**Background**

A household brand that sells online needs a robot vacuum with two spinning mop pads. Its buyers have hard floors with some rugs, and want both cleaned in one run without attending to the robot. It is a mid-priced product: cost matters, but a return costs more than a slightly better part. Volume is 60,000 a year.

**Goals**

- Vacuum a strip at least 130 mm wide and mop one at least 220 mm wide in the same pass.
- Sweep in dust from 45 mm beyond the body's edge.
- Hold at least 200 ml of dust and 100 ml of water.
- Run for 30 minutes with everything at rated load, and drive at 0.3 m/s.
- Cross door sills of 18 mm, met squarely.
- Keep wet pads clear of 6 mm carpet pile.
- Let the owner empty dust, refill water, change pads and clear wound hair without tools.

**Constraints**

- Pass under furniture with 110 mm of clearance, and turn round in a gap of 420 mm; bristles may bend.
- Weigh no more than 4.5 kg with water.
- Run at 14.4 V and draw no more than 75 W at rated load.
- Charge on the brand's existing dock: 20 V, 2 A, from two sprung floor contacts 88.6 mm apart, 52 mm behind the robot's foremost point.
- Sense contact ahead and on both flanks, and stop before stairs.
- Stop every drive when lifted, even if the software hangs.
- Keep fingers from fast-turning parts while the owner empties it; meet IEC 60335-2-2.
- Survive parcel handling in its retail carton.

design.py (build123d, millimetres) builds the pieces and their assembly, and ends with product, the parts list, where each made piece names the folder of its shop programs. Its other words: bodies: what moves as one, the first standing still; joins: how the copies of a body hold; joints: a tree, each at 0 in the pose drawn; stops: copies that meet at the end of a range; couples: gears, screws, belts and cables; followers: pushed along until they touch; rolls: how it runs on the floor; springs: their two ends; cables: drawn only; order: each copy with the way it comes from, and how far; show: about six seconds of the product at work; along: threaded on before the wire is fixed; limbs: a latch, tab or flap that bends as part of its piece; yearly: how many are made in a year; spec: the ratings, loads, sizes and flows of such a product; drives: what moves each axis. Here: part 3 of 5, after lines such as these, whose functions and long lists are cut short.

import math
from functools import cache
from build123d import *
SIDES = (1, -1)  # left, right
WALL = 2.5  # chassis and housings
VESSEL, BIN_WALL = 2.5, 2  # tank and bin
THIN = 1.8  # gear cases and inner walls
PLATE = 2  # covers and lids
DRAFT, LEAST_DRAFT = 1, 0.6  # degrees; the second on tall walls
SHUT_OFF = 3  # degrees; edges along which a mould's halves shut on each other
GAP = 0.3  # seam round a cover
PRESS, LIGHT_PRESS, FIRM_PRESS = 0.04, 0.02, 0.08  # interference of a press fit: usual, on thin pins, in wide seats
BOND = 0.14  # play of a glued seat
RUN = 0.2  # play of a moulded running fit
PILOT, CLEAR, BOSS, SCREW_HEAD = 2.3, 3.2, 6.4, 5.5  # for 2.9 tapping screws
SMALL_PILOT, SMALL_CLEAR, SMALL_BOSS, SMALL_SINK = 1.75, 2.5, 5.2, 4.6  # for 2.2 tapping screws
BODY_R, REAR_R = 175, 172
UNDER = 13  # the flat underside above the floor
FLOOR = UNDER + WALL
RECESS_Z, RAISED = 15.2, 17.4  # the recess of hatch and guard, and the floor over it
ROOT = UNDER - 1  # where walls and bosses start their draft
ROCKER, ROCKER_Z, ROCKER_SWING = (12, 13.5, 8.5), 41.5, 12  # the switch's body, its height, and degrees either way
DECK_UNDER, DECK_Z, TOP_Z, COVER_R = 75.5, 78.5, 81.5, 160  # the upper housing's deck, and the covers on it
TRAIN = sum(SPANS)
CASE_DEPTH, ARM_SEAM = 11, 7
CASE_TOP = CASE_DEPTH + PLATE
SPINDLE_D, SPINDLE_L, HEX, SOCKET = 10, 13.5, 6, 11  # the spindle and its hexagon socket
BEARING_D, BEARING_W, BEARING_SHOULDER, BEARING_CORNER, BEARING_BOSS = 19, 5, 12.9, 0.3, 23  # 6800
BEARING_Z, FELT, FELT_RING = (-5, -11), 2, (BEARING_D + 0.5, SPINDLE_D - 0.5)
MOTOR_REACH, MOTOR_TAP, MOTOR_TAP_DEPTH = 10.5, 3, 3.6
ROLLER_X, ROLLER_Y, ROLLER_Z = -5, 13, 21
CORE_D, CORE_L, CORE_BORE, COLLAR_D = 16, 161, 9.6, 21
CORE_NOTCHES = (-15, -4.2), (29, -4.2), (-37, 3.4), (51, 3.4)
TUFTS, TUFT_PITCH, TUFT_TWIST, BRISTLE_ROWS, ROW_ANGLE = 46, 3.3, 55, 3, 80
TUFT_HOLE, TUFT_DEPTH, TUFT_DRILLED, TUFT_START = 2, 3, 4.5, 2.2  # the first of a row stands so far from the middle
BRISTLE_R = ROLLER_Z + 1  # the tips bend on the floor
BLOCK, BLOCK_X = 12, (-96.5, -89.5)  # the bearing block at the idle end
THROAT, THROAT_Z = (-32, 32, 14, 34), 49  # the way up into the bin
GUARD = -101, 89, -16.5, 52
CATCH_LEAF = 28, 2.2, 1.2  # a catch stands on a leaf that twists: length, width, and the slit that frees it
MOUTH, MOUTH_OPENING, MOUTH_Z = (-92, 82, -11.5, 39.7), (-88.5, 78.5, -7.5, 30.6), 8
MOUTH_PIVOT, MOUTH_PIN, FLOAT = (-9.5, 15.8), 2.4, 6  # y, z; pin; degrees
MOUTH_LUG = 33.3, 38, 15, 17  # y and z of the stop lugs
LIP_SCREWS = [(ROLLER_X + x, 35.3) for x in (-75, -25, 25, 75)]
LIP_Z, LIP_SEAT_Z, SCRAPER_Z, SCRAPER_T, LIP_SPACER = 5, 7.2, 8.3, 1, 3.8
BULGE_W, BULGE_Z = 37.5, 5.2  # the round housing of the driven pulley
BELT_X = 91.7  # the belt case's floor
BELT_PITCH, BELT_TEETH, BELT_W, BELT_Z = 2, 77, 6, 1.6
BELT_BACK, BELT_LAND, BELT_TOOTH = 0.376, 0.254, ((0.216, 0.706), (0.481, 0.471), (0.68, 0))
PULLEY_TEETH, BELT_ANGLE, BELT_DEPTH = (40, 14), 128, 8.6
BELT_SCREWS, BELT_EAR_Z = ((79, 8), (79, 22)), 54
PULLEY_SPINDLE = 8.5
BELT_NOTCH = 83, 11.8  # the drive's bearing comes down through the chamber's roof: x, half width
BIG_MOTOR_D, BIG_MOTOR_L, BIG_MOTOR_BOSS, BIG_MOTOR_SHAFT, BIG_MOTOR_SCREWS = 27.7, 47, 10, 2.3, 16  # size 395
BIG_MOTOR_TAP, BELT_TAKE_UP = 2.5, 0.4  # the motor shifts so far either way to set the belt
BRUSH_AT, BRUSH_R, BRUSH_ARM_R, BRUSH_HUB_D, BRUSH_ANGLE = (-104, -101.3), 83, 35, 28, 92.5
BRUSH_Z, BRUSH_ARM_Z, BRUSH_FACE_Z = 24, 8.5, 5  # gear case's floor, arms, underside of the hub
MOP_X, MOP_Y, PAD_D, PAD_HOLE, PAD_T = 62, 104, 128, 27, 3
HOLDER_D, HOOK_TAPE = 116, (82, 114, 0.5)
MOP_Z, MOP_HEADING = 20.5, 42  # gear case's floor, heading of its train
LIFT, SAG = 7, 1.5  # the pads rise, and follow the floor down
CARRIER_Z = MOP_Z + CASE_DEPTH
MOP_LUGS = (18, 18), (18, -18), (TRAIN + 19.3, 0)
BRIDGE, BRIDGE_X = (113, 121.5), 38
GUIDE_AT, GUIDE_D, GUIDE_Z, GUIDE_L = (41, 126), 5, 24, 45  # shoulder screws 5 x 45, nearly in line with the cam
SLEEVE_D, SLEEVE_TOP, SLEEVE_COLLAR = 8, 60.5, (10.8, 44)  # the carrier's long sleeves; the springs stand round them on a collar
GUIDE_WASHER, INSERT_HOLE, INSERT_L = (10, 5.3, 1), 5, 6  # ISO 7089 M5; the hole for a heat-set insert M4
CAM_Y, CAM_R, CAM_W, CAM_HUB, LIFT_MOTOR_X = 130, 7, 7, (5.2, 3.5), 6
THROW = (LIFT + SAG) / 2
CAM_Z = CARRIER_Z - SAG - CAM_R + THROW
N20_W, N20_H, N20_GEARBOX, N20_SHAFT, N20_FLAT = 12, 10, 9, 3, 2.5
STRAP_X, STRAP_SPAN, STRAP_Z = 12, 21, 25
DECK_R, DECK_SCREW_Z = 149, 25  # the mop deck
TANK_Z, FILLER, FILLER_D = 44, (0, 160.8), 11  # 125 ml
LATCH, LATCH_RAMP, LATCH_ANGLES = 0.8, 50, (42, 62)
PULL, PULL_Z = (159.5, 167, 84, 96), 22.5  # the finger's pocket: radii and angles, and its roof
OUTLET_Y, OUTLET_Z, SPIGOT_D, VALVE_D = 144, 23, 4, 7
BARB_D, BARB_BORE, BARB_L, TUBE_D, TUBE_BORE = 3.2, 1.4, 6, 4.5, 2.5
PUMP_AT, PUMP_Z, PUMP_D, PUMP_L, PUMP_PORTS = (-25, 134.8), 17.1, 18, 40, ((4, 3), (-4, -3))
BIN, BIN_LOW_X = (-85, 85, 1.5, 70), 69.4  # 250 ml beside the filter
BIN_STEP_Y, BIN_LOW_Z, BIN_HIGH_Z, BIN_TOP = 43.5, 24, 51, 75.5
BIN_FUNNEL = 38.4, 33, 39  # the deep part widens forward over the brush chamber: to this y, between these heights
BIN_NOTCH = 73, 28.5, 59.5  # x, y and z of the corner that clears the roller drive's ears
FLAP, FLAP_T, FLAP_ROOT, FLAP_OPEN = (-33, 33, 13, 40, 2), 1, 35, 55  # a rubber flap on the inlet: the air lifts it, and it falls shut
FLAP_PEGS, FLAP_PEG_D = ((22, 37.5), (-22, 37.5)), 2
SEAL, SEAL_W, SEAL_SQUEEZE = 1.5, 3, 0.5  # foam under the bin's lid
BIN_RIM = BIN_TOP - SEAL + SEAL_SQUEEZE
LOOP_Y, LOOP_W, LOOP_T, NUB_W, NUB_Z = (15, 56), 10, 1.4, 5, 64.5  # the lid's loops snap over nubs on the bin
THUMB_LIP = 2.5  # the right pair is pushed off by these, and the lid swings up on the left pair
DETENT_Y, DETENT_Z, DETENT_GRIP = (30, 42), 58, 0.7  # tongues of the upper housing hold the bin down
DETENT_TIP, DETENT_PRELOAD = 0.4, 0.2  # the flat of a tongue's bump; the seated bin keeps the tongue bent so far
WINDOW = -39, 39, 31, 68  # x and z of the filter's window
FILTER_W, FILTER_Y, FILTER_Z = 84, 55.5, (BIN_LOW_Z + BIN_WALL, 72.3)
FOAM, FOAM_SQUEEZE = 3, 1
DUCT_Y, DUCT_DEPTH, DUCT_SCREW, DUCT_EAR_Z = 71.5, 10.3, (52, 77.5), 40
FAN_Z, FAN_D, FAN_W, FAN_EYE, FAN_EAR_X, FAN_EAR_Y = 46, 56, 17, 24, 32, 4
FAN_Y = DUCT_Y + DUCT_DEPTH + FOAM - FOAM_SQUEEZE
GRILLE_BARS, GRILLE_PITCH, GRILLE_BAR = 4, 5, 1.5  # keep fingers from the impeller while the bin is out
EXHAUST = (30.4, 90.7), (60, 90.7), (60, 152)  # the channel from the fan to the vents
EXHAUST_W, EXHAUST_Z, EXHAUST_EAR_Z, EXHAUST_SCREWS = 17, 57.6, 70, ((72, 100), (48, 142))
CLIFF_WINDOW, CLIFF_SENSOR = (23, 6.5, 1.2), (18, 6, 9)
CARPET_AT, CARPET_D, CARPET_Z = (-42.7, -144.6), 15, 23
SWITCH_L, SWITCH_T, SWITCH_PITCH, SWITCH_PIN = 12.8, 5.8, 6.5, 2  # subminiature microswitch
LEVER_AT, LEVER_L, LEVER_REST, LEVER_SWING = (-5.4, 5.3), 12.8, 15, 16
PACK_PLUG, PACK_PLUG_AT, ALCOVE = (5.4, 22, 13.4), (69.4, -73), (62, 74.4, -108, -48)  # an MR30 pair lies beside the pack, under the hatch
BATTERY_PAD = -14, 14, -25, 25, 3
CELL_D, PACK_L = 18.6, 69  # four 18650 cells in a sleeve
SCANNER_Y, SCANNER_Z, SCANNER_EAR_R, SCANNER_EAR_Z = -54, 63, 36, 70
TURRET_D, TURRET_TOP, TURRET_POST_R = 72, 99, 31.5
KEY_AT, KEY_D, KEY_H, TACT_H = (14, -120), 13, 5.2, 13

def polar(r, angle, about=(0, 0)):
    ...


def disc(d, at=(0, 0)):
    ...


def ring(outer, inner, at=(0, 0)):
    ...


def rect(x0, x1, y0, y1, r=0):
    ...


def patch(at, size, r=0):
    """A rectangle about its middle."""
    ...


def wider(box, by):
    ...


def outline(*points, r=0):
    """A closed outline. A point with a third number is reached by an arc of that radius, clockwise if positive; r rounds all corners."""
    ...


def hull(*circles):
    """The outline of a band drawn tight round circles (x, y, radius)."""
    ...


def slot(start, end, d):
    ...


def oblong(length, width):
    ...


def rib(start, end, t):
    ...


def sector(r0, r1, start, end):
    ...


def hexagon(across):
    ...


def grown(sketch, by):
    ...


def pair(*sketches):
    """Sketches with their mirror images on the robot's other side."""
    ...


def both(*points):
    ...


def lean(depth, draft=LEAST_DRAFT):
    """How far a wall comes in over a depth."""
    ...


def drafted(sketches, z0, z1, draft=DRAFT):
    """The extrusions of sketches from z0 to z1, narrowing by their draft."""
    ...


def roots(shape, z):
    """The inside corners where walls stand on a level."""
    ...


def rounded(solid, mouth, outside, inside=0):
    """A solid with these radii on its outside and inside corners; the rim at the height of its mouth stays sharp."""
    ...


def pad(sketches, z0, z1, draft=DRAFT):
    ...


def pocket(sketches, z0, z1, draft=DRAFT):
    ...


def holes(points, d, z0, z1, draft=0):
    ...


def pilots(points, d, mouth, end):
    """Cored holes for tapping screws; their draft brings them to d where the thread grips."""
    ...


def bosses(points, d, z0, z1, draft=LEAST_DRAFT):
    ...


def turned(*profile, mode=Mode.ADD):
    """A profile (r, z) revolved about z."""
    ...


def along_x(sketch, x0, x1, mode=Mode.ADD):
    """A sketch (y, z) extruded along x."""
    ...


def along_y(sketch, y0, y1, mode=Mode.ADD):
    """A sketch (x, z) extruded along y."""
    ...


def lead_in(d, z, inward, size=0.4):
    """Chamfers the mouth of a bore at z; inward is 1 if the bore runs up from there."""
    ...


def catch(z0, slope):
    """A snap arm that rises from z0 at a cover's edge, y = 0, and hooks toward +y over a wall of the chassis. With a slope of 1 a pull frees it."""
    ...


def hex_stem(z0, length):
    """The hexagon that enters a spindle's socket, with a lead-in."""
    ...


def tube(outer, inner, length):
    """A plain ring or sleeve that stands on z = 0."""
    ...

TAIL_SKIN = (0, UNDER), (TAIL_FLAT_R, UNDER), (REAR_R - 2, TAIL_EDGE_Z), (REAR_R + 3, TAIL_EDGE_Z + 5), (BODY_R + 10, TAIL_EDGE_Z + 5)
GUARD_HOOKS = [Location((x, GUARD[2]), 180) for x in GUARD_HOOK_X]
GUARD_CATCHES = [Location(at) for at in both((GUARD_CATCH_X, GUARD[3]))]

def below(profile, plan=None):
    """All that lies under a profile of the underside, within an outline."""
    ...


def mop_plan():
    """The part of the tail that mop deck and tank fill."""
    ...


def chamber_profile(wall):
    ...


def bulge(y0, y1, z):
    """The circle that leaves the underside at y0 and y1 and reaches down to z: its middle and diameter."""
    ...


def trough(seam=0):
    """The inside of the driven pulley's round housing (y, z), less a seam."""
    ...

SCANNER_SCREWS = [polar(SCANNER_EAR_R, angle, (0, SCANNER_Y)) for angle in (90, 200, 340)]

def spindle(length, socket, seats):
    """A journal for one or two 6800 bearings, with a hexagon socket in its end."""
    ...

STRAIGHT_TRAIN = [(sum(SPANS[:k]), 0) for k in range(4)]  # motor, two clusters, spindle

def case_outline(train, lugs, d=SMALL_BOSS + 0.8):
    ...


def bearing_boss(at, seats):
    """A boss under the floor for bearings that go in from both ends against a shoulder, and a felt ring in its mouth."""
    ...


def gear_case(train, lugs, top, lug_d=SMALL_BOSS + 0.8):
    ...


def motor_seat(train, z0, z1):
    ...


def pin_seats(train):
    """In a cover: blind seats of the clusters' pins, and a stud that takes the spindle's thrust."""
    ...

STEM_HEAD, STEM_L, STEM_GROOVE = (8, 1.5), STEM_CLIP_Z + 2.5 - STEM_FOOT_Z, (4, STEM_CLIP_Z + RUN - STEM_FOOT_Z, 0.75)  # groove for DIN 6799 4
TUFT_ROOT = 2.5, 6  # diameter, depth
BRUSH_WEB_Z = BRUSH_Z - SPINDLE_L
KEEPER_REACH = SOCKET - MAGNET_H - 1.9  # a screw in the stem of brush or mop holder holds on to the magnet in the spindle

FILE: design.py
@cache
def make_brush_hub(drilled=True):
    r = BRUSH_HUB_D / 2
    with BuildPart() as hub:
        turned((0, BRUSH_FACE_Z), (7, BRUSH_FACE_Z), (r, BRUSH_WEB_Z, -7.5), (r - 0.1, BRUSH_WEB_Z + 4.5), (0, BRUSH_WEB_Z + 4.5))
        with PolarLocations(0, 3):
            along_x(outline((-2.8, BRUSH_ARM_Z - PLATE), (2.8, BRUSH_ARM_Z - PLATE), (3, BRUSH_ARM_Z + PLATE), (-3, BRUSH_ARM_Z + PLATE)), 8, BRUSH_ARM_R)
        turned((0, BRUSH_WEB_Z), (5, BRUSH_WEB_Z), (6.2, BRUSH_WEB_Z - 1), (6.3, BRUSH_FACE_Z + 1.7), (7.4, BRUSH_FACE_Z + 1.7), (r - 1.7, BRUSH_WEB_Z + 0.2, -5.8), (r - 1.6, BRUSH_WEB_Z + 5), (0, BRUSH_WEB_Z + 5), mode=Mode.SUBTRACT)
        hex_stem(BRUSH_WEB_Z, KEEPER_REACH)
        holes([(0, 0)], 9, BRUSH_FACE_Z, BRUSH_WEB_Z - PLATE, DRAFT)  # keeps the middle from being a thick lump
        pilots([(0, 0)], SMALL_PILOT, BRUSH_WEB_Z + KEEPER_REACH, BRUSH_FACE_Z)
        if drilled:
            with PolarLocations(0, 3):
                along_x(disc(TUFT_ROOT[0], (0, BRUSH_ARM_Z)), BRUSH_ARM_R - TUFT_ROOT[1], BRUSH_ARM_R, Mode.SUBTRACT)
    return hub.part


def make_brush_tuft():
    """A bundle of nylon filaments that fans out and droops to the floor; x runs along its arm."""
    length = BRUSH_R - BRUSH_ARM_R
    with BuildPart() as tuft:
        for part, half_w, half_h in ((0, 2.6, 1.5), (0.35, 3, 1.4), (0.7, 4, 1.2), (1, 5.6, 1)):
            with BuildSketch(Plane.YZ.offset(part * length)):
                with Locations((0, -(BRUSH_ARM_Z - 1.1) * part**1.5)):
                    Ellipse(half_w, half_h)
        loft()
        pocket([outline((length * 0.45, y * 0.5), (length + 1, y - 0.25), (length + 1, y + 0.25)) for y in (-3.6, -1.2, 1.2, 3.6)], -12, 4, 0)
        along_x(disc(TUFT_ROOT[0] - BOND), 0.5 - TUFT_ROOT[1], 0.5)
    return tuft.part


# Mop carrier
MOP_FRAMES = [Location((side * MOP_X, MOP_Y, MOP_Z), (0, 0, 90 + side * (90 - MOP_HEADING))) * Location((-TRAIN, 0, 0)) for side in SIDES]


@cache
def make_mop_case():
    with BuildPart() as case:
        gear_case(STRAIGHT_TRAIN, MOP_LUGS, CASE_DEPTH)
        pilots(MOP_LUGS, SMALL_PILOT, CASE_DEPTH, -PLATE + 1.2)
    return case.part


@cache
def make_mop_carrier(drilled=True):
    top = CARRIER_Z + PLATE
    guides, (collar_d, collar_z) = both(GUIDE_AT), SLEEVE_COLLAR
    with BuildPart() as carrier:
        with Locations(*MOP_FRAMES):
            pad(case_outline(STRAIGHT_TRAIN, MOP_LUGS), CASE_DEPTH, CASE_TOP, 0)
        corner = rect(BRIDGE_X - 5, 50, MOP_Y - 6, BRIDGE[1], 2), slot((GUIDE_AT[0], BRIDGE[0]), GUIDE_AT, collar_d + 0.4)
        pad([rect(-50, 50, *BRIDGE), rect(-4.5, 4.5, BRIDGE[0], CAM_Y + 6, 1), *pair(*corner)], CARRIER_Z, top, 0)
        pad(pair(slot((BRIDGE_X, MOP_Y), (MOP_X + 14, MOP_Y - 14), THIN + 0.2)), top - 1, top + 7)
        fillet(roots(carrier.part, top), THIN / 2)
        pad([rect(-BRIDGE_X - 1, BRIDGE_X + 1, BRIDGE[0] + 0.2, BRIDGE[1] - 0.2), rect(-1, 1, BRIDGE[0] + 1, CAM_Y + 5), *pair(slot((BRIDGE_X, MOP_Y), (BRIDGE_X, GUIDE_AT[1] - 2), THIN + 0.4))], top - 1, top + 7)
        add([rounded(trough, top + 7, THIN / 2) for trough in drafted(pair(rect(1, BRIDGE_X - 1, BRIDGE[0] + 1.8, BRIDGE[1] - 1.8)), top + 7, top)], mode=Mode.SUBTRACT)
        bosses(guides, SLEEVE_D, CARRIER_Z, GUIDE_Z + SAG)
        bosses(guides, collar_d, CARRIER_Z, collar_z)
        bosses(guides, SLEEVE_D, collar_z, SLEEVE_TOP)
        holes(guides, GUIDE_D - RUN, SLEEVE_TOP, GUIDE_Z, LEAST_DRAFT)
        if drilled:  # parallel, so that both ends of a sleeve bear
            holes(guides, GUIDE_D + RUN, GUIDE_Z, SLEEVE_TOP)
        with Locations(*MOP_FRAMES):
            motor_seat(STRAIGHT_TRAIN, CASE_DEPTH, CASE_TOP)
            pin_seats(STRAIGHT_TRAIN)
            holes(MOP_LUGS, SMALL_CLEAR, CASE_DEPTH, CASE_TOP)
    return carrier.part


def make_lift_cam():
    """An eccentric on the gearmotor's D shaft; its low side is +y."""
    middle = 0, -THROW
    with BuildPart() as cam:
        pad(disc(2 * CAM_R, middle), 0, CAM_W, 0)
        pocket(disc(2 * CAM_R - 3.6, middle) - disc(N20_SHAFT + 3.6), CAM_W, THIN, DRAFT)
        bosses([(0, 0)], CAM_HUB[0], CAM_W, CAM_W + CAM_HUB[1], 0)  # runs in the deck's saddle
        pocket(disc(N20_SHAFT - PRESS) & rect(-5, 5, -5, N20_FLAT - N20_SHAFT / 2), 0, CAM_W + 1, 0)
    return cam.part


def make_motor_strap():
    """Clamps the lift's gearmotor on the deck. Its origin is on the motor's axis."""
    foot, top, half = STRAP_Z - CAM_Z, N20_H / 2, N20_W / 2
    with BuildPart() as strap:
        pad(slot((0, -STRAP_SPAN / 2), (0, STRAP_SPAN / 2), 6.4), foot, foot + THIN, SHUT_OFF)
        pad(rect(-3.2, 3.2, -half - 2, half + 2), foot, top + 1.6, SHUT_OFF)
        pocket(rect(-5, 5, -half - 0.1, half + 0.1), foot, top, LEAST_DRAFT)
        holes([(0, side * STRAP_SPAN / 2) for side in SIDES], SMALL_CLEAR, foot, foot + THIN)
    return strap.part


HOLDER_Z = PAD_T + HOOK_TAPE[2]
MOP_SPINDLE_Z = MOP_Z - SPINDLE_L
KEEPER_Z = MOP_SPINDLE_Z + KEEPER_REACH


@cache
def make_mop_holder():
    r, boss, top = HOLDER_D / 2, PAD_HOLE / 2 + 0.2, HOLDER_Z + PLATE
    with BuildPart() as holder:
        turned((0, 1), (boss - 0.6, 1), (boss, 1.6), (boss, HOLDER_Z), (r, HOLDER_Z), (r, top - 1), (r - 1, top, -1), (boss - 2, top), (boss - 2.1, 3), (4.3, 3), (4.2, MOP_SPINDLE_Z), (0, MOP_SPINDLE_Z))
        pocket([sector(25, 39, 45 * k + 5, 45 * k + 40) for k in range(8)], HOLDER_Z, top, 0)  # let the water through to the pad
        pad([rib(polar(4, 60 * k), polar(boss - 1.5, 60 * k), 1.2) for k in range(6)], 2.5, top)
        hex_stem(MOP_SPINDLE_Z, KEEPER_Z - MOP_SPINDLE_Z)
        pilots([(0, 0)], SMALL_PILOT, KEEPER_Z, 3)
    return holder.part


def make_mop_pad():
    return tube(PAD_D, PAD_HOLE, PAD_T)


def make_hook_tape():
    return tube(HOOK_TAPE[1], HOOK_TAPE[0], HOOK_TAPE[2])


def make_felt_ring():
    return tube(*FELT_RING, FELT)


# Main roller. Its pieces lie along x about the roller's middle; the caps' z runs outward from the core's end.
KEY_W, KEY_L = 3, 3
TUFT_SPOTS = [  # x, and the angle about x; each row is a V
    (side * (TUFT_START + k * TUFT_PITCH), ROW_ANGLE + 360 * row / BRISTLE_ROWS + 2 * TUFT_TWIST * k / TUFTS) for row in range(BRISTLE_ROWS) for k in range(TUFTS // 2) for side in SIDES
]
TUFT_PLACES = [Location((x, 0, 0), (angle, 0, 0)) for x, angle in TUFT_SPOTS]


@cache
def make_roller_core(drilled=True):
    half, r = CORE_L / 2, CORE_D / 2
    with BuildPart() as core:
        along_x(disc(CORE_D), -half, half)
        with Locations(Rot(0, 90, 0), Rot(0, -90, 0)):
            holes([(0, 0)], CORE_BORE, half, half - 7.4)
            holes([(0, 0)], CORE_BORE, half - 7.4, 1, LEAST_DRAFT)
        pocket(pair(rect(half - KEY_L, half, -KEY_W / 2, KEY_W / 2)), -CORE_D, CORE_D, 0)  # the caps' keys
        pocket([patch(at, (4, 2)) for at in CORE_NOTCHES], -r, 1.8 - r, 0)
        if drilled:
            with Locations(*TUFT_PLACES):
                holes([(0, 0)], TUFT_HOLE, r + 1, r - TUFT_DRILLED)
    return core.part


def make_roller_tuft():
    """Nylon filaments, doubled over a wire staple that bites into the wall of its hole; drawn as one cone."""
    r, root = CORE_D / 2, (TUFT_HOLE + PRESS) / 2
    with BuildPart() as tuft:
        turned((0, r - TUFT_DEPTH), (root, r - TUFT_DEPTH), (root, r), (1.5, BRISTLE_R), (0, BRISTLE_R))
    return tuft.part


def roller_cap():
    pad(disc(COLLAR_D), 0, PLATE, 0)
    pad(ring(COLLAR_D, COLLAR_D - 2.4), 0, -3, 0)  # keeps hair off the bearings
    r = (CORE_BORE - BOND) / 2
    turned((r - 1.8, 0), (r, 0), (r - lean(6), -6), (r - 0.3, -7), (r - 1.65, -7))  # spigot, with a lead-in
    pad([rect(-KEY_W / 2 + 0.05, KEY_W / 2 - 0.05, side * (CORE_BORE / 2 - 1), side * (COLLAR_D / 2 - 0.8)) for side in SIDES], 0, -1.2, 0)


DRIVE_END = BELT_X - PULLEY_SPINDLE - ROLLER_X - CORE_L / 2  # from the core's end to the pulley's socket
DRIVE_GRIP = 4


def make_drive_cap():
    with BuildPart() as cap:
        roller_cap()
        bosses([(0, 0)], 8, 1, DRIVE_END - RUN)
        hex_stem(DRIVE_END - RUN, DRIVE_GRIP + RUN)
        holes([(0, 0)], 3, 0, DRIVE_END + DRIVE_GRIP - 1.5, DRAFT)
    return cap.part


def make_idle_cap():
    with BuildPart() as cap:
        roller_cap()
        bosses([(0, 0)], 6.4, 1, -6)
        holes([(0, 0)], 3 + RUN, PLATE, -5, LEAST_DRAFT)
    return cap.part


def make_bearing_block():
    """Holds a 683 bearing; z runs outward."""
    length = BLOCK_X[1] - BLOCK_X[0]
    with BuildPart() as block:
        pad(patch((0, 0), (BLOCK, BLOCK), 2.5), 0, length, LEAST_DRAFT)
        holes([(0, 0)], 7 - FIRM_PRESS, 0, 3)
        holes([(0, 0)], 5.6, 3, length - 1.4, DRAFT)
        lead_in(7, 0, 1, 0.3)
    return block.part


# Roller drive. Its origin is on the roller's axis, x runs aft and z outboard.
PULLEY_R = [teeth * BELT_PITCH / (2 * math.pi) for teeth in PULLEY_TEETH]
BELT_SPAN = 50
for _ in range(20):  # the distance at which the belt is taut
    BELT_LEAN = math.asin((PULLEY_R[0] - PULLEY_R[1]) / BELT_SPAN)
    BELT_SPAN = (BELT_TEETH * BELT_PITCH - PULLEY_R[0] * (math.pi + 2 * BELT_LEAN) - PULLEY_R[1] * (math.pi - 2 * BELT_LEAN)) / (2 * math.cos(BELT_LEAN))
BELT_RUN = BELT_SPAN * math.cos(BELT_LEAN)
PULLEY_ANGLES = [BELT_ANGLE + 90 - math.degrees(BELT_LEAN + (BELT_PITCH / 2 - run) / r) for run, r in zip((0, BELT_RUN), PULLEY_R)]
BIG_MOTOR_AT = polar(BELT_SPAN, BELT_ANGLE)
BIG_MOTOR_HOLES = [polar(BIG_MOTOR_SCREWS / 2, BELT_ANGLE + 90 * side, BIG_MOTOR_AT) for side in SIDES]
BELT_LUGS = (16.6, 6), (-22.5, 2.5), polar(15, 20, BIG_MOTOR_AT)
BELT_LUG_Z = BELT_DEPTH - WALL


def belt_point(s, out):
    """The point that lies s along the belt, and out beyond its pitch line."""
    for middle, r, wrap, turn in (((BELT_SPAN, 0), PULLEY_R[1], math.pi - 2 * BELT_LEAN, 1), ((0, 0), PULLEY_R[0], math.pi + 2 * BELT_LEAN, -1)):
        normal = turn * (90 - math.degrees(BELT_LEAN))
        if s < BELT_RUN:
            return polar(s - BELT_RUN, normal - 90, polar(r + out, normal, middle))
        s -= BELT_RUN
        if s < r * wrap or turn < 0:
            return polar(r + out, normal - math.degrees(s / r), middle)
        s -= r * wrap


def tooth_points(grow=0):
    half = [(u + grow, -BELT_LAND - depth - grow * bool(depth)) for u, depth in BELT_TOOTH]
    return [(-u, out) for u, out in half[::-1]] + half


def make_belt():
    inside = Wire.make_polygon([belt_point((k + 0.5) * BELT_PITCH + u, out) for k in range(BELT_TEETH) for u, out in tooth_points()])
    with BuildPart() as belt:
        pad(hull((0, 0, PULLEY_R[0] + BELT_BACK), (BELT_SPAN, 0, PULLEY_R[1] + BELT_BACK)) - Face(inside), 0, BELT_W, 0)
    return belt.part


def pulley_outline(k):
    r, teeth = PULLEY_R[k], PULLEY_TEETH[k]
    return Face(Wire.make_polygon([polar(r + out, 360 * n / teeth + math.degrees(u / r)) for n in range(teeth) for u, out in tooth_points(0.03)]))


def make_roller_pulley():
    top = BELT_Z + BELT_W + 0.4
    with BuildPart() as pulley:
        pad(disc(2 * PULLEY_R[0] + 1), 0.5, BELT_Z - 0.2, 0)
        pad(pulley_outline(0), BELT_Z - 0.2, top, 0)
        spindle(PULLEY_SPINDLE, PULLEY_SPINDLE, 1)
        holes([(0, 0)], 2 * PULLEY_R[0] - 6, top, 2.2, DRAFT)
        bosses([(0, 0)], 4, 2, BELT_DEPTH + 0.3, 0)  # runs in the cover
    return pulley.part


def make_motor_pulley():
    with BuildPart() as pulley:
        pad(pulley_outline(1), BELT_Z - 0.4, BELT_Z + BELT_W + 0.1, 0)
        pad(disc(2 * PULLEY_R[1] + 2.4), BELT_Z + BELT_W + 0.1, BELT_DEPTH + 0.1, 0)
        holes([(0, 0)], BIG_MOTOR_SHAFT - PRESS, 0, BELT_DEPTH + 1)
    return pulley.part


def belt_room(wall=0):
    return hull((0, 0, PULLEY_R[0] + 1.3 + wall), (*BIG_MOTOR_AT, 11.2 + wall))


def belt_outline():
    """The case's wall, which ends above the chassis's floor: the round housing there closes it."""
    shape = belt_room(THIN)
    for lug in BELT_LUGS:
        shape += slot(lug, min((0, 0), BIG_MOTOR_AT, polar(20, BELT_ANGLE), key=lambda at: math.dist(at, lug)), 7)
    return shape & rect(-100, 100, FLOOR + GAP - ROLLER_Z, 100)


@cache
def make_belt_case():
    end_wall = (Pos(-ROLLER_Y, -ROLLER_Z) * chamber_profile(1.5)) & rect(-100, 100, FLOOR + GAP - ROLLER_Z, 100)  # closes the brush chamber
    apron = Pos(-ROLLER_Y, -ROLLER_Z) * trough(GAP)  # closes the round housing, and keeps grit from the belt
    ear_y = BELT_EAR_Z - ROLLER_Z
    ears = [y - ROLLER_Y for x, y in BELT_SCREWS]
    reach = BELT_SCREWS[0][0] - BELT_X
    with BuildPart() as case:
        pad(belt_outline() + end_wall + apron + rect(ears[0] - 4.2, ears[1] + 4.2, 10, ear_y + PLATE + 0.2), 0, -PLATE, 0)
        pad(belt_outline(), 0, BELT_DEPTH, LEAST_DRAFT)
        add(rounded(drafted(belt_room(), 0, BELT_DEPTH, -LEAST_DRAFT)[0], BELT_DEPTH, THIN / 2), mode=Mode.SUBTRACT)
        holes(BELT_LUGS, 7.4, BELT_DEPTH, BELT_LUG_Z)
        pilots(BELT_LUGS, SMALL_PILOT, BELT_LUG_Z, -0.8)
        bearing_boss((0, 0), 1)
        lip = (end_wall - Pos(-ROLLER_Y, -ROLLER_Z) * chamber_profile(0)) & rect(-100, 100, 0, 100)  # follows the lean of the chamber's end
        wedge = outline((0, 0), *[(up, -PLATE - lean(up + ROLLER_Z - RECESS_Z, SHUT_OFF)) for up in (0, 40)], (40, 0))
        add([solid & along_x(wedge, -50, 50, Mode.PRIVATE) for solid in drafted(lip, -1, -3 * PLATE, 0)])
        roof = Pos(-ROLLER_Y, -ROLLER_Z) * (chamber_profile(WALL) - chamber_profile(0))
        pad(roof & rect(-BELT_NOTCH[1], BELT_NOTCH[1], 0, 40), -1, BELT_NOTCH[0] - BELT_X, 0)  # fills the notch in the chamber's roof
        for at, d in ((BIG_MOTOR_AT, BIG_MOTOR_BOSS + 0.1), *[(hole, BIG_MOTOR_TAP + 0.3) for hole in BIG_MOTOR_HOLES]):
            pocket(slot(polar(-BELT_TAKE_UP, BELT_ANGLE, at), polar(BELT_TAKE_UP, BELT_ANGLE, at), d), 0, -PLATE, 0)
        pad([rect(*wider((x - 4, x + 4, ear_y, ear_y + PLATE), lean(-1 - reach))) for x in ears], -1, reach - 3.5, LEAST_DRAFT)
        for x in ears:  # open slots for the screws into the chassis
            along_y(slot((x, reach), (x, reach - 5), CLEAR), ear_y - 1, ear_y + PLATE + 1, Mode.SUBTRACT)
    return case.part


@cache
def make_belt_cover():
    top = BELT_DEPTH + THIN
    with BuildPart() as cover:
        pad(belt_outline(), BELT_DEPTH, top, 0)
        bosses(BELT_LUGS, 6.8, BELT_DEPTH + 0.5, BELT_LUG_Z)
        bosses([(0, 0)], 8, BELT_DEPTH + 0.5, 3.5)
        holes([(0, 0)], 4 + RUN, 3.5, BELT_DEPTH + 0.6)
        holes([BIG_MOTOR_AT], 2 * PULLEY_R[1] + 4, BELT_DEPTH, BELT_DEPTH + 0.6)
        holes(BELT_LUGS, SMALL_SINK, top, BELT_LUG_Z + PLATE)
        holes(BELT_LUGS, SMALL_CLEAR, BELT_LUG_Z, top)
    return cover.part


# Guard and floating mouth
@cache
def make_guard():
    top = UNDER + PLATE
    x0, x1, y0, y1 = wider(MOUTH, 0.8)
    centre, d = bulge(-6, 42, BULGE_Z + 0.6)
    with BuildPart() as guard:
        pad(rect(*GUARD, 7) - rect(x0, x1, y0, y1), UNDER, top, 0)
        for start, end in ((GUARD[0], x0), (x1, GUARD[1])):  # round ends, over the roller's bearings
            add(along_x(disc(d, centre), start - 1, end + 1, Mode.PRIVATE) & drafted(rect(start, end, -50, 60), UNDER, 0)[0])
            add(along_x(disc(d - 3.6, centre), start, end, Mode.PRIVATE) & drafted(rect(start + 1.5, end - 1.5, -50, 60), top, 0)[0], mode=Mode.SUBTRACT)
        along_x(disc(BEARING_BOSS + 1, (ROLLER_Y, ROLLER_Z)), x1, GUARD[1], Mode.SUBTRACT)
        pad(rect(BLOCK_X[0] - 1.9, BLOCK_X[0] - 0.1, ROLLER_Y - 5, ROLLER_Y + 5), BULGE_Z + 2, ROLLER_Z + 2, LEAST_DRAFT)  # keeps the roller in its socket
        for start, end in ((x0 - 2.6, x0), (x1, x1 + 2.6)):  # seats of the mouth's pins
            pad(rect(start, end, MOUTH_PIVOT[0] - 2.6, MOUTH_PIVOT[0] + 2.6), top - 1, MOUTH_PIVOT[1] + MOUTH_PIN / 2)
            along_x(slot(MOUTH_PIVOT, (MOUTH_PIVOT[0], 20), MOUTH_PIN + RUN), start - 0.5, end + 0.5, Mode.SUBTRACT)
        pocket([outline((x - 2, 47), (x + 2, 45), (x + 2, 49)) if x < 0 else outline((x + 2, 47), (x - 2, 45), (x - 2, 49)) for x in (-32, 32)], UNDER, UNDER + 0.4, 0)  # thumb marks at the catches
        length, width, slit = CATCH_LEAF
        pocket([place * Pos(0, -width - slit / 2) * oblong(length, slit) for place in GUARD_CATCHES], UNDER, top, 0)
        for places, slope in ((GUARD_HOOKS, 0), (GUARD_CATCHES, 1)):  # a pull at the rear edge frees the catches, and the guard tilts off its hooks
            with Locations(*places):
                catch(UNDER + 1, slope)
    return guard.part


@cache
def make_mouth():
    x0, x1, y0, y1 = MOUTH
    sill = SCRAPER_Z + SCRAPER_T
    with BuildPart() as mouth:
        pad(rect(*MOUTH, 1) - rect(*MOUTH_OPENING[:3], MOUTH_LUG[0]), MOUTH_Z + 3, MOUTH_Z, 10)
        pocket(rect(x0, x1, MOUTH_OPENING[3] - GAP, y1), MOUTH_Z, sill, 0)
        pad([rect(x0, x1, y0, y0 + THIN), rect(x0, x1, y1 - THIN, y1)], MOUTH_Z + 3, MOUTH_LUG[2] + 1, LEAST_DRAFT)
        fillet(roots(mouth.part, MOUTH_Z + 3).filter_by(Axis.X), THIN / 2)
        bosses(LIP_SCREWS, SMALL_BOSS - 0.6, MOUTH_Z + 2, LIP_SEAT_Z + 6.6)
        holes(LIP_SCREWS, SMALL_PILOT, sill, LIP_SEAT_Z + 5.4)
        holes(LIP_SCREWS, 1.2, sill, LIP_SEAT_Z + 6.6)
        along_x(disc(2 * BRISTLE_R + GAP, (ROLLER_Y, ROLLER_Z)), *MOUTH_OPENING[:2], Mode.SUBTRACT)  # clears the bristles
        for end, way in ((x0, -1), (x1, 1)):
            pad([rect(end - way * THIN, end, y0 + 0.5, MOUTH_PIVOT[0] + 2), rect(end - way * THIN, end, MOUTH_LUG[0] - 0.5, y1 - 0.5)], MOUTH_Z + 3, MOUTH_LUG[3], LEAST_DRAFT)
            along_x(disc(MOUTH_PIN - 0.02, MOUTH_PIVOT), end - way, end + way * 3.2)
            along_x(rect(*MOUTH_LUG), end - way, end + way * 3.2)
    return mouth.part


def make_scraper():
    y1 = MOUTH[3]
    with BuildPart() as scraper:
        along_x(outline((MOUTH_LUG[0] - 1, SCRAPER_Z), (y1 - 1.1, SCRAPER_Z), (y1 - 0.9, 0.3), (y1 - 0.2, 0.3), (y1, SCRAPER_Z + SCRAPER_T), (MOUTH_LUG[0] - 1, SCRAPER_Z + SCRAPER_T)), *MOUTH_OPENING[:2])
        holes(LIP_SCREWS, LIP_SPACER + 0.1, SCRAPER_Z, SCRAPER_Z + SCRAPER_T)
    return scraper.part


def make_lip_strip():
    y0, y1 = MOUTH_OPENING[3], MOUTH[3] - 1.2
    with BuildPart() as strip:
        along_x(outline((y0, LIP_Z), (y1, LIP_Z), (y1 - 0.1, SCRAPER_Z), (y0 + 1.8, SCRAPER_Z), (y0, LIP_Z + 1)), *MOUTH_OPENING[:2])
        bosses(LIP_SCREWS, LIP_SPACER, SCRAPER_Z, SCRAPER_Z + SCRAPER_T, 0)  # the screws clamp through these, not through the scraper
        holes(LIP_SCREWS, SMALL_SINK, LIP_Z, LIP_SEAT_Z)
        holes(LIP_SCREWS, SMALL_CLEAR - RUN, LIP_Z, SCRAPER_Z + SCRAPER_T)
    return strip.part


# Bin and fan duct
FLAP_Z = BIN_HIGH_Z + BIN_WALL

@cache
def make_bin():
    def tub(wall):
        y, (funnel_y, z0, z1), top = BIN_STEP_Y + 0.6 + wall, BIN_FUNNEL, BIN_HIGH_Z + wall
        step = outline((-20, BIN_LOW_Z - 1), (y, BIN_LOW_Z - 1), (y - 0.15, z0 + wall / 2), (funnel_y + wall, z1 + wall / 2), (funnel_y + wall - 0.15, top), (-20, top))
        flanks = drafted(pair(rect(BIN_LOW_X - wall, 100, -20, 100)), BIN_LOW_Z - 1, top, LEAST_DRAFT)
        notch = drafted(rect(BIN_NOTCH[0] - wall, 100, -20, BIN_NOTCH[1] + wall), BIN_HIGH_Z - 1, BIN_NOTCH[2] + wall, LEAST_DRAFT)
        return drafted(rect(*wider(BIN, -wall), 5 - wall), BIN_TOP, BIN_LOW_Z + wall, LEAST_DRAFT)[0].cut(along_x(step, -100, 100, Mode.PRIVATE), *flanks, *notch)

    half = FILTER_W / 2
    guide = outline((half - 3, FILTER_Y), (half + 0.1, FILTER_Y), (half + 0.1, BIN[3] - 1), (half + 2.5, BIN[3] - 1), (half + 2.5, FILTER_Y - 2.4), (half - 3, FILTER_Y - 2.4))
    room = rounded(tub(BIN_WALL), BIN_TOP, BIN_WALL / 2, 0.75 * BIN_WALL).cut(*drafted(pair(guide), BIN_LOW_Z + 1, WINDOW[3], LEAST_DRAFT))
    with BuildPart() as bin_:
        add(rounded(tub(0), BIN_TOP, 1.5 * BIN_WALL, BIN_WALL / 2))  # its round foot rides over the duct's gasket
        add(rounded(room, BIN_TOP, BIN_WALL / 2), mode=Mode.SUBTRACT)
        pocket(rect(*wider(THROAT, -1), 2.4), BIN_HIGH_Z, FLAP_Z, 0)
        bosses(FLAP_PEGS, FLAP_PEG_D, FLAP_Z - 1, FLAP_Z + 2 * FLAP_T, 0)
        along_y(rect(*WINDOW, 3), BIN[3] - 4, BIN[3] + 1, Mode.SUBTRACT)
        pocket(rect(*wider(BIN, 1)), BIN_RIM, BIN_TOP, 0)
        x = BIN[1] - lean(BIN_TOP - DETENT_Z)
        deep = DETENT_GRIP + 0.1
        sill = DETENT_Z - DETENT_TIP + deep - DETENT_GRIP + DETENT_PRELOAD  # the tongues bear on the lower flank, and draw the bin down on its gasket
        roof = sill + DETENT_TIP + GAP
        groove = outline((x + 1, roof + deep + 1), (x - deep, roof), (x - deep, sill), (x + 1, sill - deep - 1))
        along_y(Sketch(pair(groove)), DETENT_Y[0] - 0.5, DETENT_Y[1] + 0.5, Mode.SUBTRACT)
        nub = outline((BIN[1] - 1, NUB_Z), (BIN[1] + 0.7, NUB_Z), (BIN[1] + 0.7, NUB_Z + 0.6), (BIN[1] - 1, NUB_Z + 3.6))
        for y in LOOP_Y:
            along_y(Sketch(pair(nub)), y - NUB_W / 2, y + NUB_W / 2)
    return bin_.part


def make_inlet_flap():
    with BuildPart() as flap:
        pad(rect(*FLAP) - [disc(FLAP_PEG_D + BOND, at) for at in FLAP_PEGS], FLAP_Z, FLAP_Z + FLAP_T, 0)
    return flap.part


@cache
def make_bin_lid():
    loop_x, foot, deep = BIN[1] + 0.05, NUB_Z - 2.5, BIN_TOP - 7
    with BuildPart() as lid:
        pad(rect(*BIN, 5), BIN_TOP, BIN_TOP + PLATE, 0)
        pad(rect(-19, 19, FLAP_ROOT, FILTER_Y - 3.6, 2), BIN_TOP + 1, deep)
        fillet(roots(lid.part, BIN_TOP), PLATE / 2)
        pad(rect(*wider(BIN, -SEAL_W - 0.1), 1.9) - rect(*wider(BIN, -SEAL_W - 1.5), 1), BIN_TOP, BIN_TOP - 3, LEAST_DRAFT)
        pad(rect(-FILTER_W / 2, FILTER_W / 2, FILTER_Y + 4, FILTER_Y + 5.4), BIN_TOP, FILTER_Z[1] + 0.1, LEAST_DRAFT)  # keeps the filter down
        pad(pair(*[rect(BIN[1] - 1, loop_x + LOOP_T, y - LOOP_W / 2, y + LOOP_W / 2) for y in LOOP_Y]), BIN_TOP, BIN_TOP + PLATE, 0)
        pad(pair(*[rect(loop_x, loop_x + LOOP_T, y - LOOP_W / 2, y + LOOP_W / 2) for y in LOOP_Y]), BIN_TOP, foot, LEAST_DRAFT)
        pad([rect(-loop_x - LOOP_T - THUMB_LIP, -loop_x - 0.5, y - LOOP_W / 2 + 0.5, y + LOOP_W / 2 - 0.5) for y in LOOP_Y], foot, foot + 1.5, 0)
        for y in LOOP_Y:
            along_x(rect(y - NUB_W / 2 - GAP, y + NUB_W / 2 + GAP, NUB_Z, NUB_Z + 3), BIN[0] - 3, BIN[1] + 3, Mode.SUBTRACT)
        pad([patch((0, y), (2 * BIN[1] - 7.6, 1.4)) for y in (BIN[2] + SEAL_W + 0.8, FILTER_Y - 4)], BIN_TOP, deep, LEAST_DRAFT)  # keep the lid flat on its seal
        add([rounded(room, BIN_TOP + PLATE, PLATE / 2) for room in drafted(pair(rect(1.2, 17, FLAP_ROOT + 2, FILTER_Y - 5.6, 2)), BIN_TOP + PLATE, deep + PLATE)], mode=Mode.SUBTRACT)  # finger pockets
    return lid.part


THROAT_GASKET = (*wider(THROAT, 3.5), 6), (*wider(THROAT, -0.2), 3)  # outline and opening
FILTER_GASKET = (*wider(WINDOW, 4), 6), (*WINDOW, 3)
FAN_GASKET = FAN_EYE + 12, FAN_EYE + 1
FILTER_EYE = WINDOW[0] + BIN_WALL / 2, WINDOW[1] - BIN_WALL / 2, *WINDOW[2:]  # the seal lies between the radii of the filter's guides
FILTER_SEAL = (*wider(FILTER_EYE, SEAL_W), 3 + SEAL_W), (*FILTER_EYE, 3)
LID_SEAL = (*BIN, 5), (*wider(BIN, -SEAL_W), 5 - SEAL_W)
FILTER_BACK = BIN[3] - BIN_WALL - FOAM + FOAM_SQUEEZE - lean(BIN_TOP)  # at z = 0; both faces lean as the bin's wall does
DUCT_FACE = DUCT_Y - lean(WINDOW[2] - 5.5)


def foam_frame(edges, thickness):
    with BuildPart() as gasket:
        pad(rect(*edges[0]) - rect(*edges[1]), 0, thickness, 0)
    return gasket.part


def make_throat_gasket():
    return foam_frame(THROAT_GASKET, FOAM)


def make_filter_gasket():
    return foam_frame(FILTER_GASKET, FOAM)


def make_filter_seal():
    return foam_frame(FILTER_SEAL, FOAM)


def make_lid_seal():
    return foam_frame(LID_SEAL, SEAL)


def make_fan_gasket():
    return tube(*FAN_GASKET, FOAM)


@cache
def make_fan_duct():
    """Its x and y are the robot's x and z; z runs forward from the gasket's face."""
    ears = both((FAN_EAR_X, FAN_Z))
    seat = DUCT_Y - FAN_Y - FAN_EAR_Y
    x, y = DUCT_SCREW
    with BuildPart() as duct:
        pad(rect(*wider(WINDOW, 5.5), 6), 0, -WALL, 0)
        pad([rect(*wider(WINDOW, THIN), 4.8), disc(FAN_EYE + 14, (0, FAN_Z))], -1, -DUCT_DEPTH)
        fillet(roots(duct.part, -WALL), THIN / 2)
        pad(pair(rect(*wider((WINDOW[1] + 1, x + 4.5, DUCT_EAR_Z, DUCT_EAR_Z + PLATE), lean(y - DUCT_Y)))), 0, -DUCT_DEPTH, LEAST_DRAFT)
        add(rounded(drafted(rect(*WINDOW, 3), 0, THIN - DUCT_DEPTH)[0], 0, THIN / 2), mode=Mode.SUBTRACT)
        along_x(outline((0, DUCT_Y - DUCT_FACE), (TOP_Z, DUCT_Y - DUCT_FACE - lean(TOP_Z)), (TOP_Z, 1), (0, 1)), -60, 60, Mode.SUBTRACT)
        bars = [patch((GRILLE_PITCH * (k - (GRILLE_BARS - 1) / 2), FAN_Z), (GRILLE_BAR, FAN_EYE)) for k in range(GRILLE_BARS)]
        pocket(disc(FAN_EYE, (0, FAN_Z)) - bars, THIN - DUCT_DEPTH, -DUCT_DEPTH)
        bosses(ears, SMALL_BOSS, 1 - DUCT_DEPTH, seat)
        pilots(ears, SMALL_PILOT, seat, 0.6 - DUCT_DEPTH)
        for side in SIDES:  # open slots for the screws into the deck
            along_y(slot((side * x, DUCT_Y - y), (side * x, -2 * DUCT_DEPTH), CLEAR), DUCT_EAR_Z - 1, DUCT_EAR_Z + PLATE + 1, Mode.SUBTRACT)
    return duct.part


def channel(wall, end):
    (x0, y0), (x1, _), (_, y1) = EXHAUST
    half, r = EXHAUST_W / 2 - wall, THIN / 2 + wall
    return outline((x0 - end, y0 - half), (x1, y0 - half), (x1 + half, y0, -half), (x1 + half, y1 + end), (x1 - half, y1 + end), (x1 - half, y0 + half + r), (x1 - half - r, y0 + half, r), (x0 - end, y0 + half))


def channel_ends():
    """All that lies between the exhaust duct's open ends, which lean."""
    return drafted(rect(EXHAUST[0][0], 200, 0, EXHAUST[2][1]), DECK_UNDER, 0, SHUT_OFF)[0]


def make_exhaust_duct():
    """An open channel; the upper housing's deck closes it."""
    with BuildPart() as duct:
        pad(channel(0, 2), DECK_UNDER, EXHAUST_Z, LEAST_DRAFT)
        fillet(duct.edges().group_by(Axis.Z)[0].filter_by(lambda edge: edge.center().X > EXHAUST[0][0] and edge.center().Y < EXHAUST[2][1]), 1.5 * THIN)
        add(channel_ends(), mode=Mode.INTERSECT)
        pad([slot(at, (EXHAUST[1][0], at[1]), 6) for at in EXHAUST_SCREWS], EXHAUST_EAR_Z, EXHAUST_EAR_Z - PLATE, 0)
        add(rounded(drafted(channel(THIN, 2), DECK_UNDER, EXHAUST_Z + THIN, LEAST_DRAFT)[0], DECK_UNDER, THIN / 2), mode=Mode.SUBTRACT)
        holes(EXHAUST_SCREWS, SMALL_CLEAR, EXHAUST_EAR_Z, EXHAUST_EAR_Z - PLATE)
    return duct.part


def make_battery_pad():
    with BuildPart() as cushion:
        pad(rect(*BATTERY_PAD), 0, 1.5, 0)
    return cushion.part


# Water tank
def tank_plan(wall):
    return ring(2 * (REAR_R - wall), 2 * (DECK_R + 0.5 + wall)) & grown(mop_plan(), -GAP - wall)


@cache
def make_tank():
    inside = [(r, z + VESSEL) for r, z in TAIL_SKIN]
    with BuildPart() as tank:
        pad(tank_plan(0), TANK_Z, ROOT, LEAST_DRAFT)
        add(below(TAIL_SKIN), mode=Mode.SUBTRACT)
        add(rounded(drafted(tank_plan(VESSEL), TANK_Z, ROOT, LEAST_DRAFT)[0] - below(inside), TANK_Z, VESSEL / 2), mode=Mode.SUBTRACT)
        r0, r1, start, end = PULL
        add(drafted(sector(r0 - VESSEL, r1 + VESSEL + 0.5, start - 1, end + 1), ROOT, PULL_Z + VESSEL)[0] - below(TAIL_SKIN))
        pocket(sector(*PULL), ROOT, PULL_Z)
        along_y(disc(VALVE_D, (0, OUTLET_Z)), DECK_R - 1, DECK_R + 4.5, Mode.SUBTRACT)
    return tank.part


@cache
def make_tank_lid():
    top, wall = TANK_Z + PLATE, DECK_R - WALL + lean(TANK_Z - ROOT)  # the inside of the deck's wall at its top
    (start, end), run = LATCH_ANGLES, LATCH / math.tan(math.radians(LATCH_RAMP))
    tongue = fillet(tank_plan(VESSEL + 0.1).vertices(), VESSEL / 2) - tank_plan(VESSEL + 1.4)
    with BuildPart() as lid:
        pad(ring(2 * REAR_R, 2 * DECK_R - 3.8) & grown(mop_plan(), -GAP), TANK_Z, top, 0)
        pad(tongue, TANK_Z, TANK_Z - 2, 0)  # tongue of the welded seam
        bosses([FILLER], FILLER_D + 5.8, TANK_Z + 1, TANK_Z - 3)
        pad(slot(FILLER, (FILLER[0] - 17, FILLER[1]), 10), TANK_Z, TANK_Z - PLATE, 0)
        pocket(disc(FILLER_D + 3.4, FILLER) + slot(FILLER, (FILLER[0] - 17, FILLER[1]), 6.6), top, top - PLATE, 0)  # for the plug, and a nail under its tab
        holes([FILLER], FILLER_D, top, TANK_Z - 3)
        holes([(FILLER[0] + 14, FILLER[1])], 1.2, top, TANK_Z)  # breather
        pad(pair(sector(wall - 3.5, DECK_R - 1, start - 1.2, end + 1.2)), TANK_Z, top, 0)
        pocket(pair(sector(wall + 0.1, wall + 1.3, start, end)), TANK_Z, top, 0)  # frees two leaf springs, whose barbs catch behind the deck's wall
        with Locations(*[Rot(0, 0, side * (90 - (start + end) / 2)) for side in SIDES]):
            along_x(outline((wall - 3.3, TANK_Z), (wall - 0.05, TANK_Z), (wall - 0.05 - run, TANK_Z - LATCH), (wall - 1.5, TANK_Z - LATCH)), -3, 3)
    return lid.part


def make_tank_plug():
    r = FILLER_D / 2
    with BuildPart() as plug:
        pad(disc(FILLER_D + 3) + slot((0, 0), (-11, 0), 6), -PLATE, 0, 0)
        turned((r + 0.3, -PLATE), (r + 0.3, -5), (r + 0.6, -5.3), (r - 0.4, -6.8), (r - 1.6, -6.8), (r - 1.7, -PLATE))  # squeezed in the hole, with a barb under it
    return plug.part


# Bought parts
def pan_screw(d, length, head, high, point):
    with BuildPart() as screw:
        turned((0, -length), (point[0] / 2, -length), (d / 2, point[1] - length), (d / 2, 0), (head / 2, 0), (head / 2, 0.55 * high), (0.33 * head, high), (0, high))
        pocket(patch((0, 0), (0.55 * head, 0.13 * head)) + patch((0, 0), (0.13 * head, 0.55 * head)), high, 0.4 * high, 0)
    return screw.part


@cache
def make_screw(length):
    """Tapping screw 2.9."""
    return pan_screw(2.9, length, SCREW_HEAD, 2.4, (0.6, 2.3))


@cache
def make_small_screw(length):
    """Tapping screw 2.2."""
    return pan_screw(2.2, length, 4.2, 1.83, (0.4, 1.76))


def make_switch_screw():
    """Tapping screw 1.9 x 9.5."""
    return pan_screw(1.9, 9.5, 3.6, 1.58, (0.4, 1.52))


def make_motor_screw():
    """ISO 7045 M3 x 5."""
    return pan_screw(MOTOR_TAP, 5, 5.6, 2.4, (2.3, 0.36))


def make_roller_motor_screw():
    """ISO 7045 M2.5 x 5."""
    return pan_screw(BIG_MOTOR_TAP, 5, 5, 2.1, (1.9, 0.3))


def make_dowel(d, length):
    with BuildPart() as dowel:
        pad(disc(d), 0, length, 0)
        chamfer(dowel.edges().filter_by(GeomType.CIRCLE), 0.2)
    return dowel.part


def make_inner_ring(bore, shoulder, width, corner=0.1):
    with BuildPart() as race:
        add(tube(shoulder, bore, width))
        chamfer(race.edges().filter_by(GeomType.CIRCLE).group_by(SortBy.RADIUS)[0], corner)
    return race.part


def make_outer_ring(outside, shoulder, width):
    """With its balls and shields."""
    with BuildPart() as outer:
        pad(ring(outside, shoulder + 0.1), 0.3, width - 0.3, 0)
        pad(ring(outside, (outside + shoulder) / 2 + 0.5), 0, width, 0)
    return outer.part


def make_washer(outer, bore, thickness):
    return tube(outer, bore, thickness)


def make_guide_screw():
    with BuildPart() as screw:
        turned((0, -8), (1.7, -8), (2, -7.7), (2, 0), (GUIDE_D / 2, 0), (GUIDE_D / 2, GUIDE_L), (4.5, GUIDE_L), (4.5, GUIDE_L + 3.6), (4.1, GUIDE_L + 4), (0, GUIDE_L + 4))
        pocket(hexagon(2.5), GUIDE_L + 4, GUIDE_L + 1.5, 0)
    return screw.part


def make_insert():
    with BuildPart() as insert:
        pad(ring(INSERT_HOLE, 4), 0, -INSERT_L, 0)
    return insert.part


def make_e_clip():
    with BuildPart() as clip:
        pad(ring(9, STEM_GROOVE[0]) - outline((0, 0), (-2.3, 5), (2.3, 5)) - rect(-1.65, 1.65, 0, 5), 0, 0.7, 0)
    return clip.part


def make_spring(outer, wire, length):
    return tube(outer, outer - 2 * wire, length)


def make_motor(d, length, boss, shaft, screws, tap, encoder=False):
    """A brushed motor's can; its face lies on z = 0 and its shaft points to +z."""
    with BuildPart() as motor:
        pad(disc(d), 0, 5 - length, 0)
        fillet(motor.edges().group_by(Axis.Z)[-1], 0.9)
        pad(disc(d - 1), 5 - length, -length, 0)  # end cap
        pad(disc(boss), 0, 1.8, 0)
        holes([(0, 0)], shaft + 0.04, 1.8, -6)
        holes(both((screws / 2, 0)), tap, 0, -MOTOR_TAP_DEPTH)
        pad([disc(boss), *pair(patch((d / 3, 0), (0.4, 2.4)))], -length, -length - 2.5, 0)  # rear bearing and terminals
        if encoder:
            pad(disc(d - 3), -length - 1.5, -length - 2.7, 0)  # Hall board; the lead is soldered to its rim
            pad(disc(10), -length - 2.7, -length - 5.5, 0)  # magnet disc
    return motor.part


def make_motor_shaft(d, length):
    # Its end has a straight knurl that bites into the pinion or pulley; drawn plain
    with BuildPart() as shaft:
        pad(disc(d), -5.9, length, 0)
        chamfer(shaft.edges().group_by(Axis.Z)[-1], 0.2)
    return shaft.part


def make_lift_motor():
    with BuildPart() as motor:
        pad(patch((0, 0), (N20_W, N20_H)), 0, -N20_GEARBOX, 0)  # gearbox
        pad(disc(N20_W) & patch((0, 0), (N20_W + 1, N20_H)), -N20_GEARBOX, -24, 0)
        pad(disc(4), 0, 0.8, 0)
        pad(disc(5), -24, -30, 0)
        pad(patch((0, 0), (N20_W, N20_H)), -26, -27, 0)  # encoder board
        holes([(0, 0)], N20_SHAFT + 0.06, 0.8, -4.6)
    return motor.part


def make_lift_shaft():
    with BuildPart() as shaft:
        pad(disc(N20_SHAFT), -4.5, 10, 0)
        pocket(rect(-2, 2, N20_FLAT - N20_SHAFT / 2, 2), 1, 10, 0)
    return shaft.part


def make_fan_housing():
    """A centrifugal blower; its inlet lies on z = 0 and looks toward +z."""
    r = FAN_D / 2
    with BuildPart() as fan:
        pad(disc(FAN_D) + rect(0, r + 2, r - 15, r), 0, -FAN_W, 0)
        pad(disc(32), -FAN_W, -FAN_W - 11, 0)  # motor and driver
        pad(slot((-FAN_EAR_X, 0), (FAN_EAR_X, 0), 6.4), -FAN_EAR_Y, -FAN_EAR_Y - PLATE, 0)
        pocket(disc(FAN_D - 3) + rect(0, r + 3, r - 13.5, r - 1.5), -2.4, 1.5 - FAN_W, 0)
        holes([(0, 0)], FAN_EYE, 0, -2.4)
        holes([(0, 0)], 3.06, 1.5 - FAN_W, -FAN_W - 8)
        holes(both((FAN_EAR_X, 0)), SMALL_CLEAR, 0, -FAN_W)
    return fan.part


def make_impeller():
    with BuildPart() as impeller:
        pad(disc(44), 2.2 - FAN_W, 3.4 - FAN_W, 0)
        pad(disc(3), -FAN_W - 7.9, 8 - FAN_W, 0)
        turned((0, 3 - FAN_W), (7, 3 - FAN_W), (2.5, 9 - FAN_W, 9), (0, 9 - FAN_W))
        pad([rib(polar(10, 40 * k), polar(21.5, 40 * k + 45), 0.9) for k in range(9)], 3 - FAN_W, -3.1, 0)
    return impeller.part


def make_scanner_base():
    ears = [(x, y - SCANNER_Y) for x, y in SCANNER_SCREWS]
    with BuildPart() as base:
        pad(disc(62), 0, 10, 0)
        pad([slot((0, 0), at, 6.4) for at in ears], SCANNER_EAR_Z - SCANNER_Z - PLATE, SCANNER_EAR_Z - SCANNER_Z, 0)
        holes(ears, SMALL_CLEAR, 0, 10)
        pad(disc(24.4, (-14, 12)), 0, -12, 0)  # motor
        pad(patch((0, 12), (10, 6)), 0, -5, 0)  # socket
        holes([(0, 0)], 20.1, 10, 3)
    return base.part


def make_scanner_head():
    top = TURRET_TOP - 3.5 - SCANNER_Z
    with BuildPart() as head:
        turned((0, 3.1), (10, 3.1), (10, 10.5), (27, 10.5), (27, top - 2), (25, top, -2), (0, top))
        for x, d in ((-12, 5), (11, 8)):  # laser and receiver
            along_y(disc(d, (x, top - 6)), -30, -19, Mode.SUBTRACT)
    return head.part


def make_battery():
    cells = [(x * CELL_D / 2, z * CELL_D / 2) for x in SIDES for z in SIDES]
    with BuildPart() as pack:
        for at in cells:
            along_y(disc(CELL_D - 0.1, at), -PACK_L / 2, PACK_L / 2)
        along_y(patch((0, 0), (CELL_D * 1.7, CELL_D * 1.7), 4), -PACK_L / 2, PACK_L / 2)  # sleeve over protection board and thermistor
    return pack.part


def make_pack_plug():
    """An MR30 pair, mated; it lies along y."""
    width, length, high = PACK_PLUG
    with BuildPart() as plug:
        along_y(outline((-width / 2, 0), (width / 2, 0), (width / 2, high - 1.4), (width / 2 - 1.4, high), (1.4 - width / 2, high), (-width / 2, high - 1.4)), -length / 2, length / 2)
        pocket(pair(*[patch((width / 2, y), (0.8, 1)) for y in (-8, -6, 6, 8)]), 0, high, 0)  # grips
    return plug.part


def make_filter():
    x0, x1, z0, z1 = WINDOW
    folds = 26
    crease = [(x0 + (x1 - x0) * k / folds, FILTER_Y + 0.5 + 7.4 * (k % 2)) for k in range(folds + 1)]
    front, back = [(FILTER_Y - lean(z - BIN_LOW_Z - 1), z) for z in FILTER_Z], [(FILTER_BACK + lean(z), z) for z in FILTER_Z]
    with BuildPart() as cassette:
        along_x(outline(*front, *back[::-1]), -FILTER_W / 2, FILTER_W / 2)  # the frame is a wedge
        fillet(cassette.edges() - cassette.faces().sort_by(Axis.Y)[-1].edges(), BIN_WALL / 2 + RUN)
        along_y(rect(x0 + 0.5, x1 - 0.5, z0, z1), 0, BIN[3], Mode.SUBTRACT)
        pad(outline(*crease, *[(x, y + 0.9) for x, y in crease[::-1]]), z0, z1, 0)  # pleats
        pad(rect(x0, x1, FILTER_Y, FILTER_Y + 0.2), z0, z1, 0)  # a fine mesh keeps hair and fluff out of them
    return cassette.part


def make_pump():
    with BuildPart() as pump:
        pad(disc(PUMP_D + FIRM_PRESS), 0, PUMP_L - 16, 0)  # motor
        pad(patch((0, 0), (PUMP_D - 2, PUMP_D - 2), 4), PUMP_L - 16, PUMP_L, 0)  # roller head
        bosses(PUMP_PORTS, BARB_D, PUMP_L, PUMP_L + BARB_L, 0)
        holes(PUMP_PORTS, BARB_BORE + 0.4, PUMP_L + BARB_L, PUMP_L - 4)
        pocket(slot(*PUMP_PORTS, 3), PUMP_L - 3, PUMP_L - 6, 0)
    return pump.part


def make_tee():
    reach = 3 + BARB_L
    with BuildPart() as tee:
        pad(patch((0, 0), (6, 6), 1), -3, 3, 0)
        pad(disc(BARB_D), -reach, reach, 0)
        along_y(disc(BARB_D), -reach, 0)
        holes([(0, 0)], BARB_BORE + 0.4, -reach, reach)
        along_y(disc(BARB_BORE + 0.3), -reach, 0, Mode.SUBTRACT)
    return tee.part


def make_hose(*points, r=7):
    with BuildPart() as hose:
        with BuildLine() as path:
            FilletPolyline(*points, radius=r) if len(points) > 2 else Line(*points)
        with BuildSketch(Plane(points[0], z_dir=Vector(points[1]) - Vector(points[0]))):
            Circle(TUBE_D / 2)
            Circle(TUBE_BORE / 2, mode=Mode.SUBTRACT)
        sweep(path=path.line)
    return hose.part


def make_valve():
    """A silicone slit valve in a grommet, drawn as the deck's spigot holds it open."""
    r, bore = VALVE_D / 2 + 0.15, SPIGOT_D / 2 - 0.15
    with BuildPart() as valve:
        turned((bore, -0.7), (r + 1, -0.7), (r + 1, 0), (r, 0), (r, VESSEL + 0.1), (r + 0.4, VESSEL + 0.1), (bore + 0.8, 5.5), (bore, 5.5))
    return valve.part


def make_switch():
    with BuildPart() as case:
        pad(rect(-SWITCH_L / 2, SWITCH_L / 2, -1.5, 5, 0.4), 0, SWITCH_T, 0)
        holes(both((SWITCH_PITCH / 2, 0)), SWITCH_PIN, 0, SWITCH_T)
        holes([LEVER_AT], 1.3, 1.2, SWITCH_T - 1.2)
        pad([rect(x - 0.25, x + 0.25, -5, -1) for x in (-5.08, 0, 5.08)], 2.3, 3.5, 0)  # terminals
    return case.part


def make_switch_lever():
    """About its hinge."""
    with BuildPart() as lever:
        pad(disc(1.2) + rect(0, LEVER_L, -0.15, 0.15), 1.3, SWITCH_T - 1.3, 0)
    return lever.part


def make_main_switch():
    """A miniature rocker switch. x runs outward from the back of its flange."""
    depth, width, high = ROCKER
    with BuildPart() as body:
        pad(rect(-depth, 0, -width / 2, width / 2), -high / 2, high / 2, 0)
        along_x(patch((0, 0), (width + 1.5, high + 2), 0.6), 0, 1.5)
        pad([outline((-2.2, way * (width / 2 - 1)), (-2.2, way * (width / 2 + 0.8)), (-7, way * (width / 2 - 1))) for way in SIDES], -2, 2, 0)  # clips behind the wall
        pad([patch((-depth - 2, y), (5, 0.6)) for y in (-2.5, 2.5)], -1.4, 1.4, 0)  # terminals
        holes([(0, 0)], 10.2, -3.1, 3.1)
    return body.part


def make_rocker():
    with BuildPart() as rocker:
        pad(disc(10) - outline((2, 0), (3.2, -6), (8, -6), (8, 6), (3.2, 6)), -3, 3, 0)
    return rocker.part


def make_tact_switch():
    with BuildPart() as body:
        pad(patch((0, 0), (6, 6)), 0, 3.5, 0)
        holes([(0, 0)], 3.6, 3.5, 2.45)
    return body.part


def make_tact_button():
    with BuildPart() as button:
        pad(disc(3.5), 2.7, TACT_H, 0)
        chamfer(button.edges().group_by(Axis.Z)[-1], 0.15)
    return button.part


def make_cliff_sensor():
    length, width, high = CLIFF_SENSOR
    with BuildPart() as sensor:
        pad(oblong(length, width), 0, high, 0)
        holes(both((5, 0)), 3.6, 0, 2)  # emitter and receiver
    return sensor.part


def make_carpet_sensor():
    with BuildPart() as sensor:
        turned((0, 0.6), (6.5, 0.6), (7, 0), ((CARPET_D + 1) / 2, 0), ((CARPET_D + 1) / 2, 9), (0, 9))
    return sensor.part
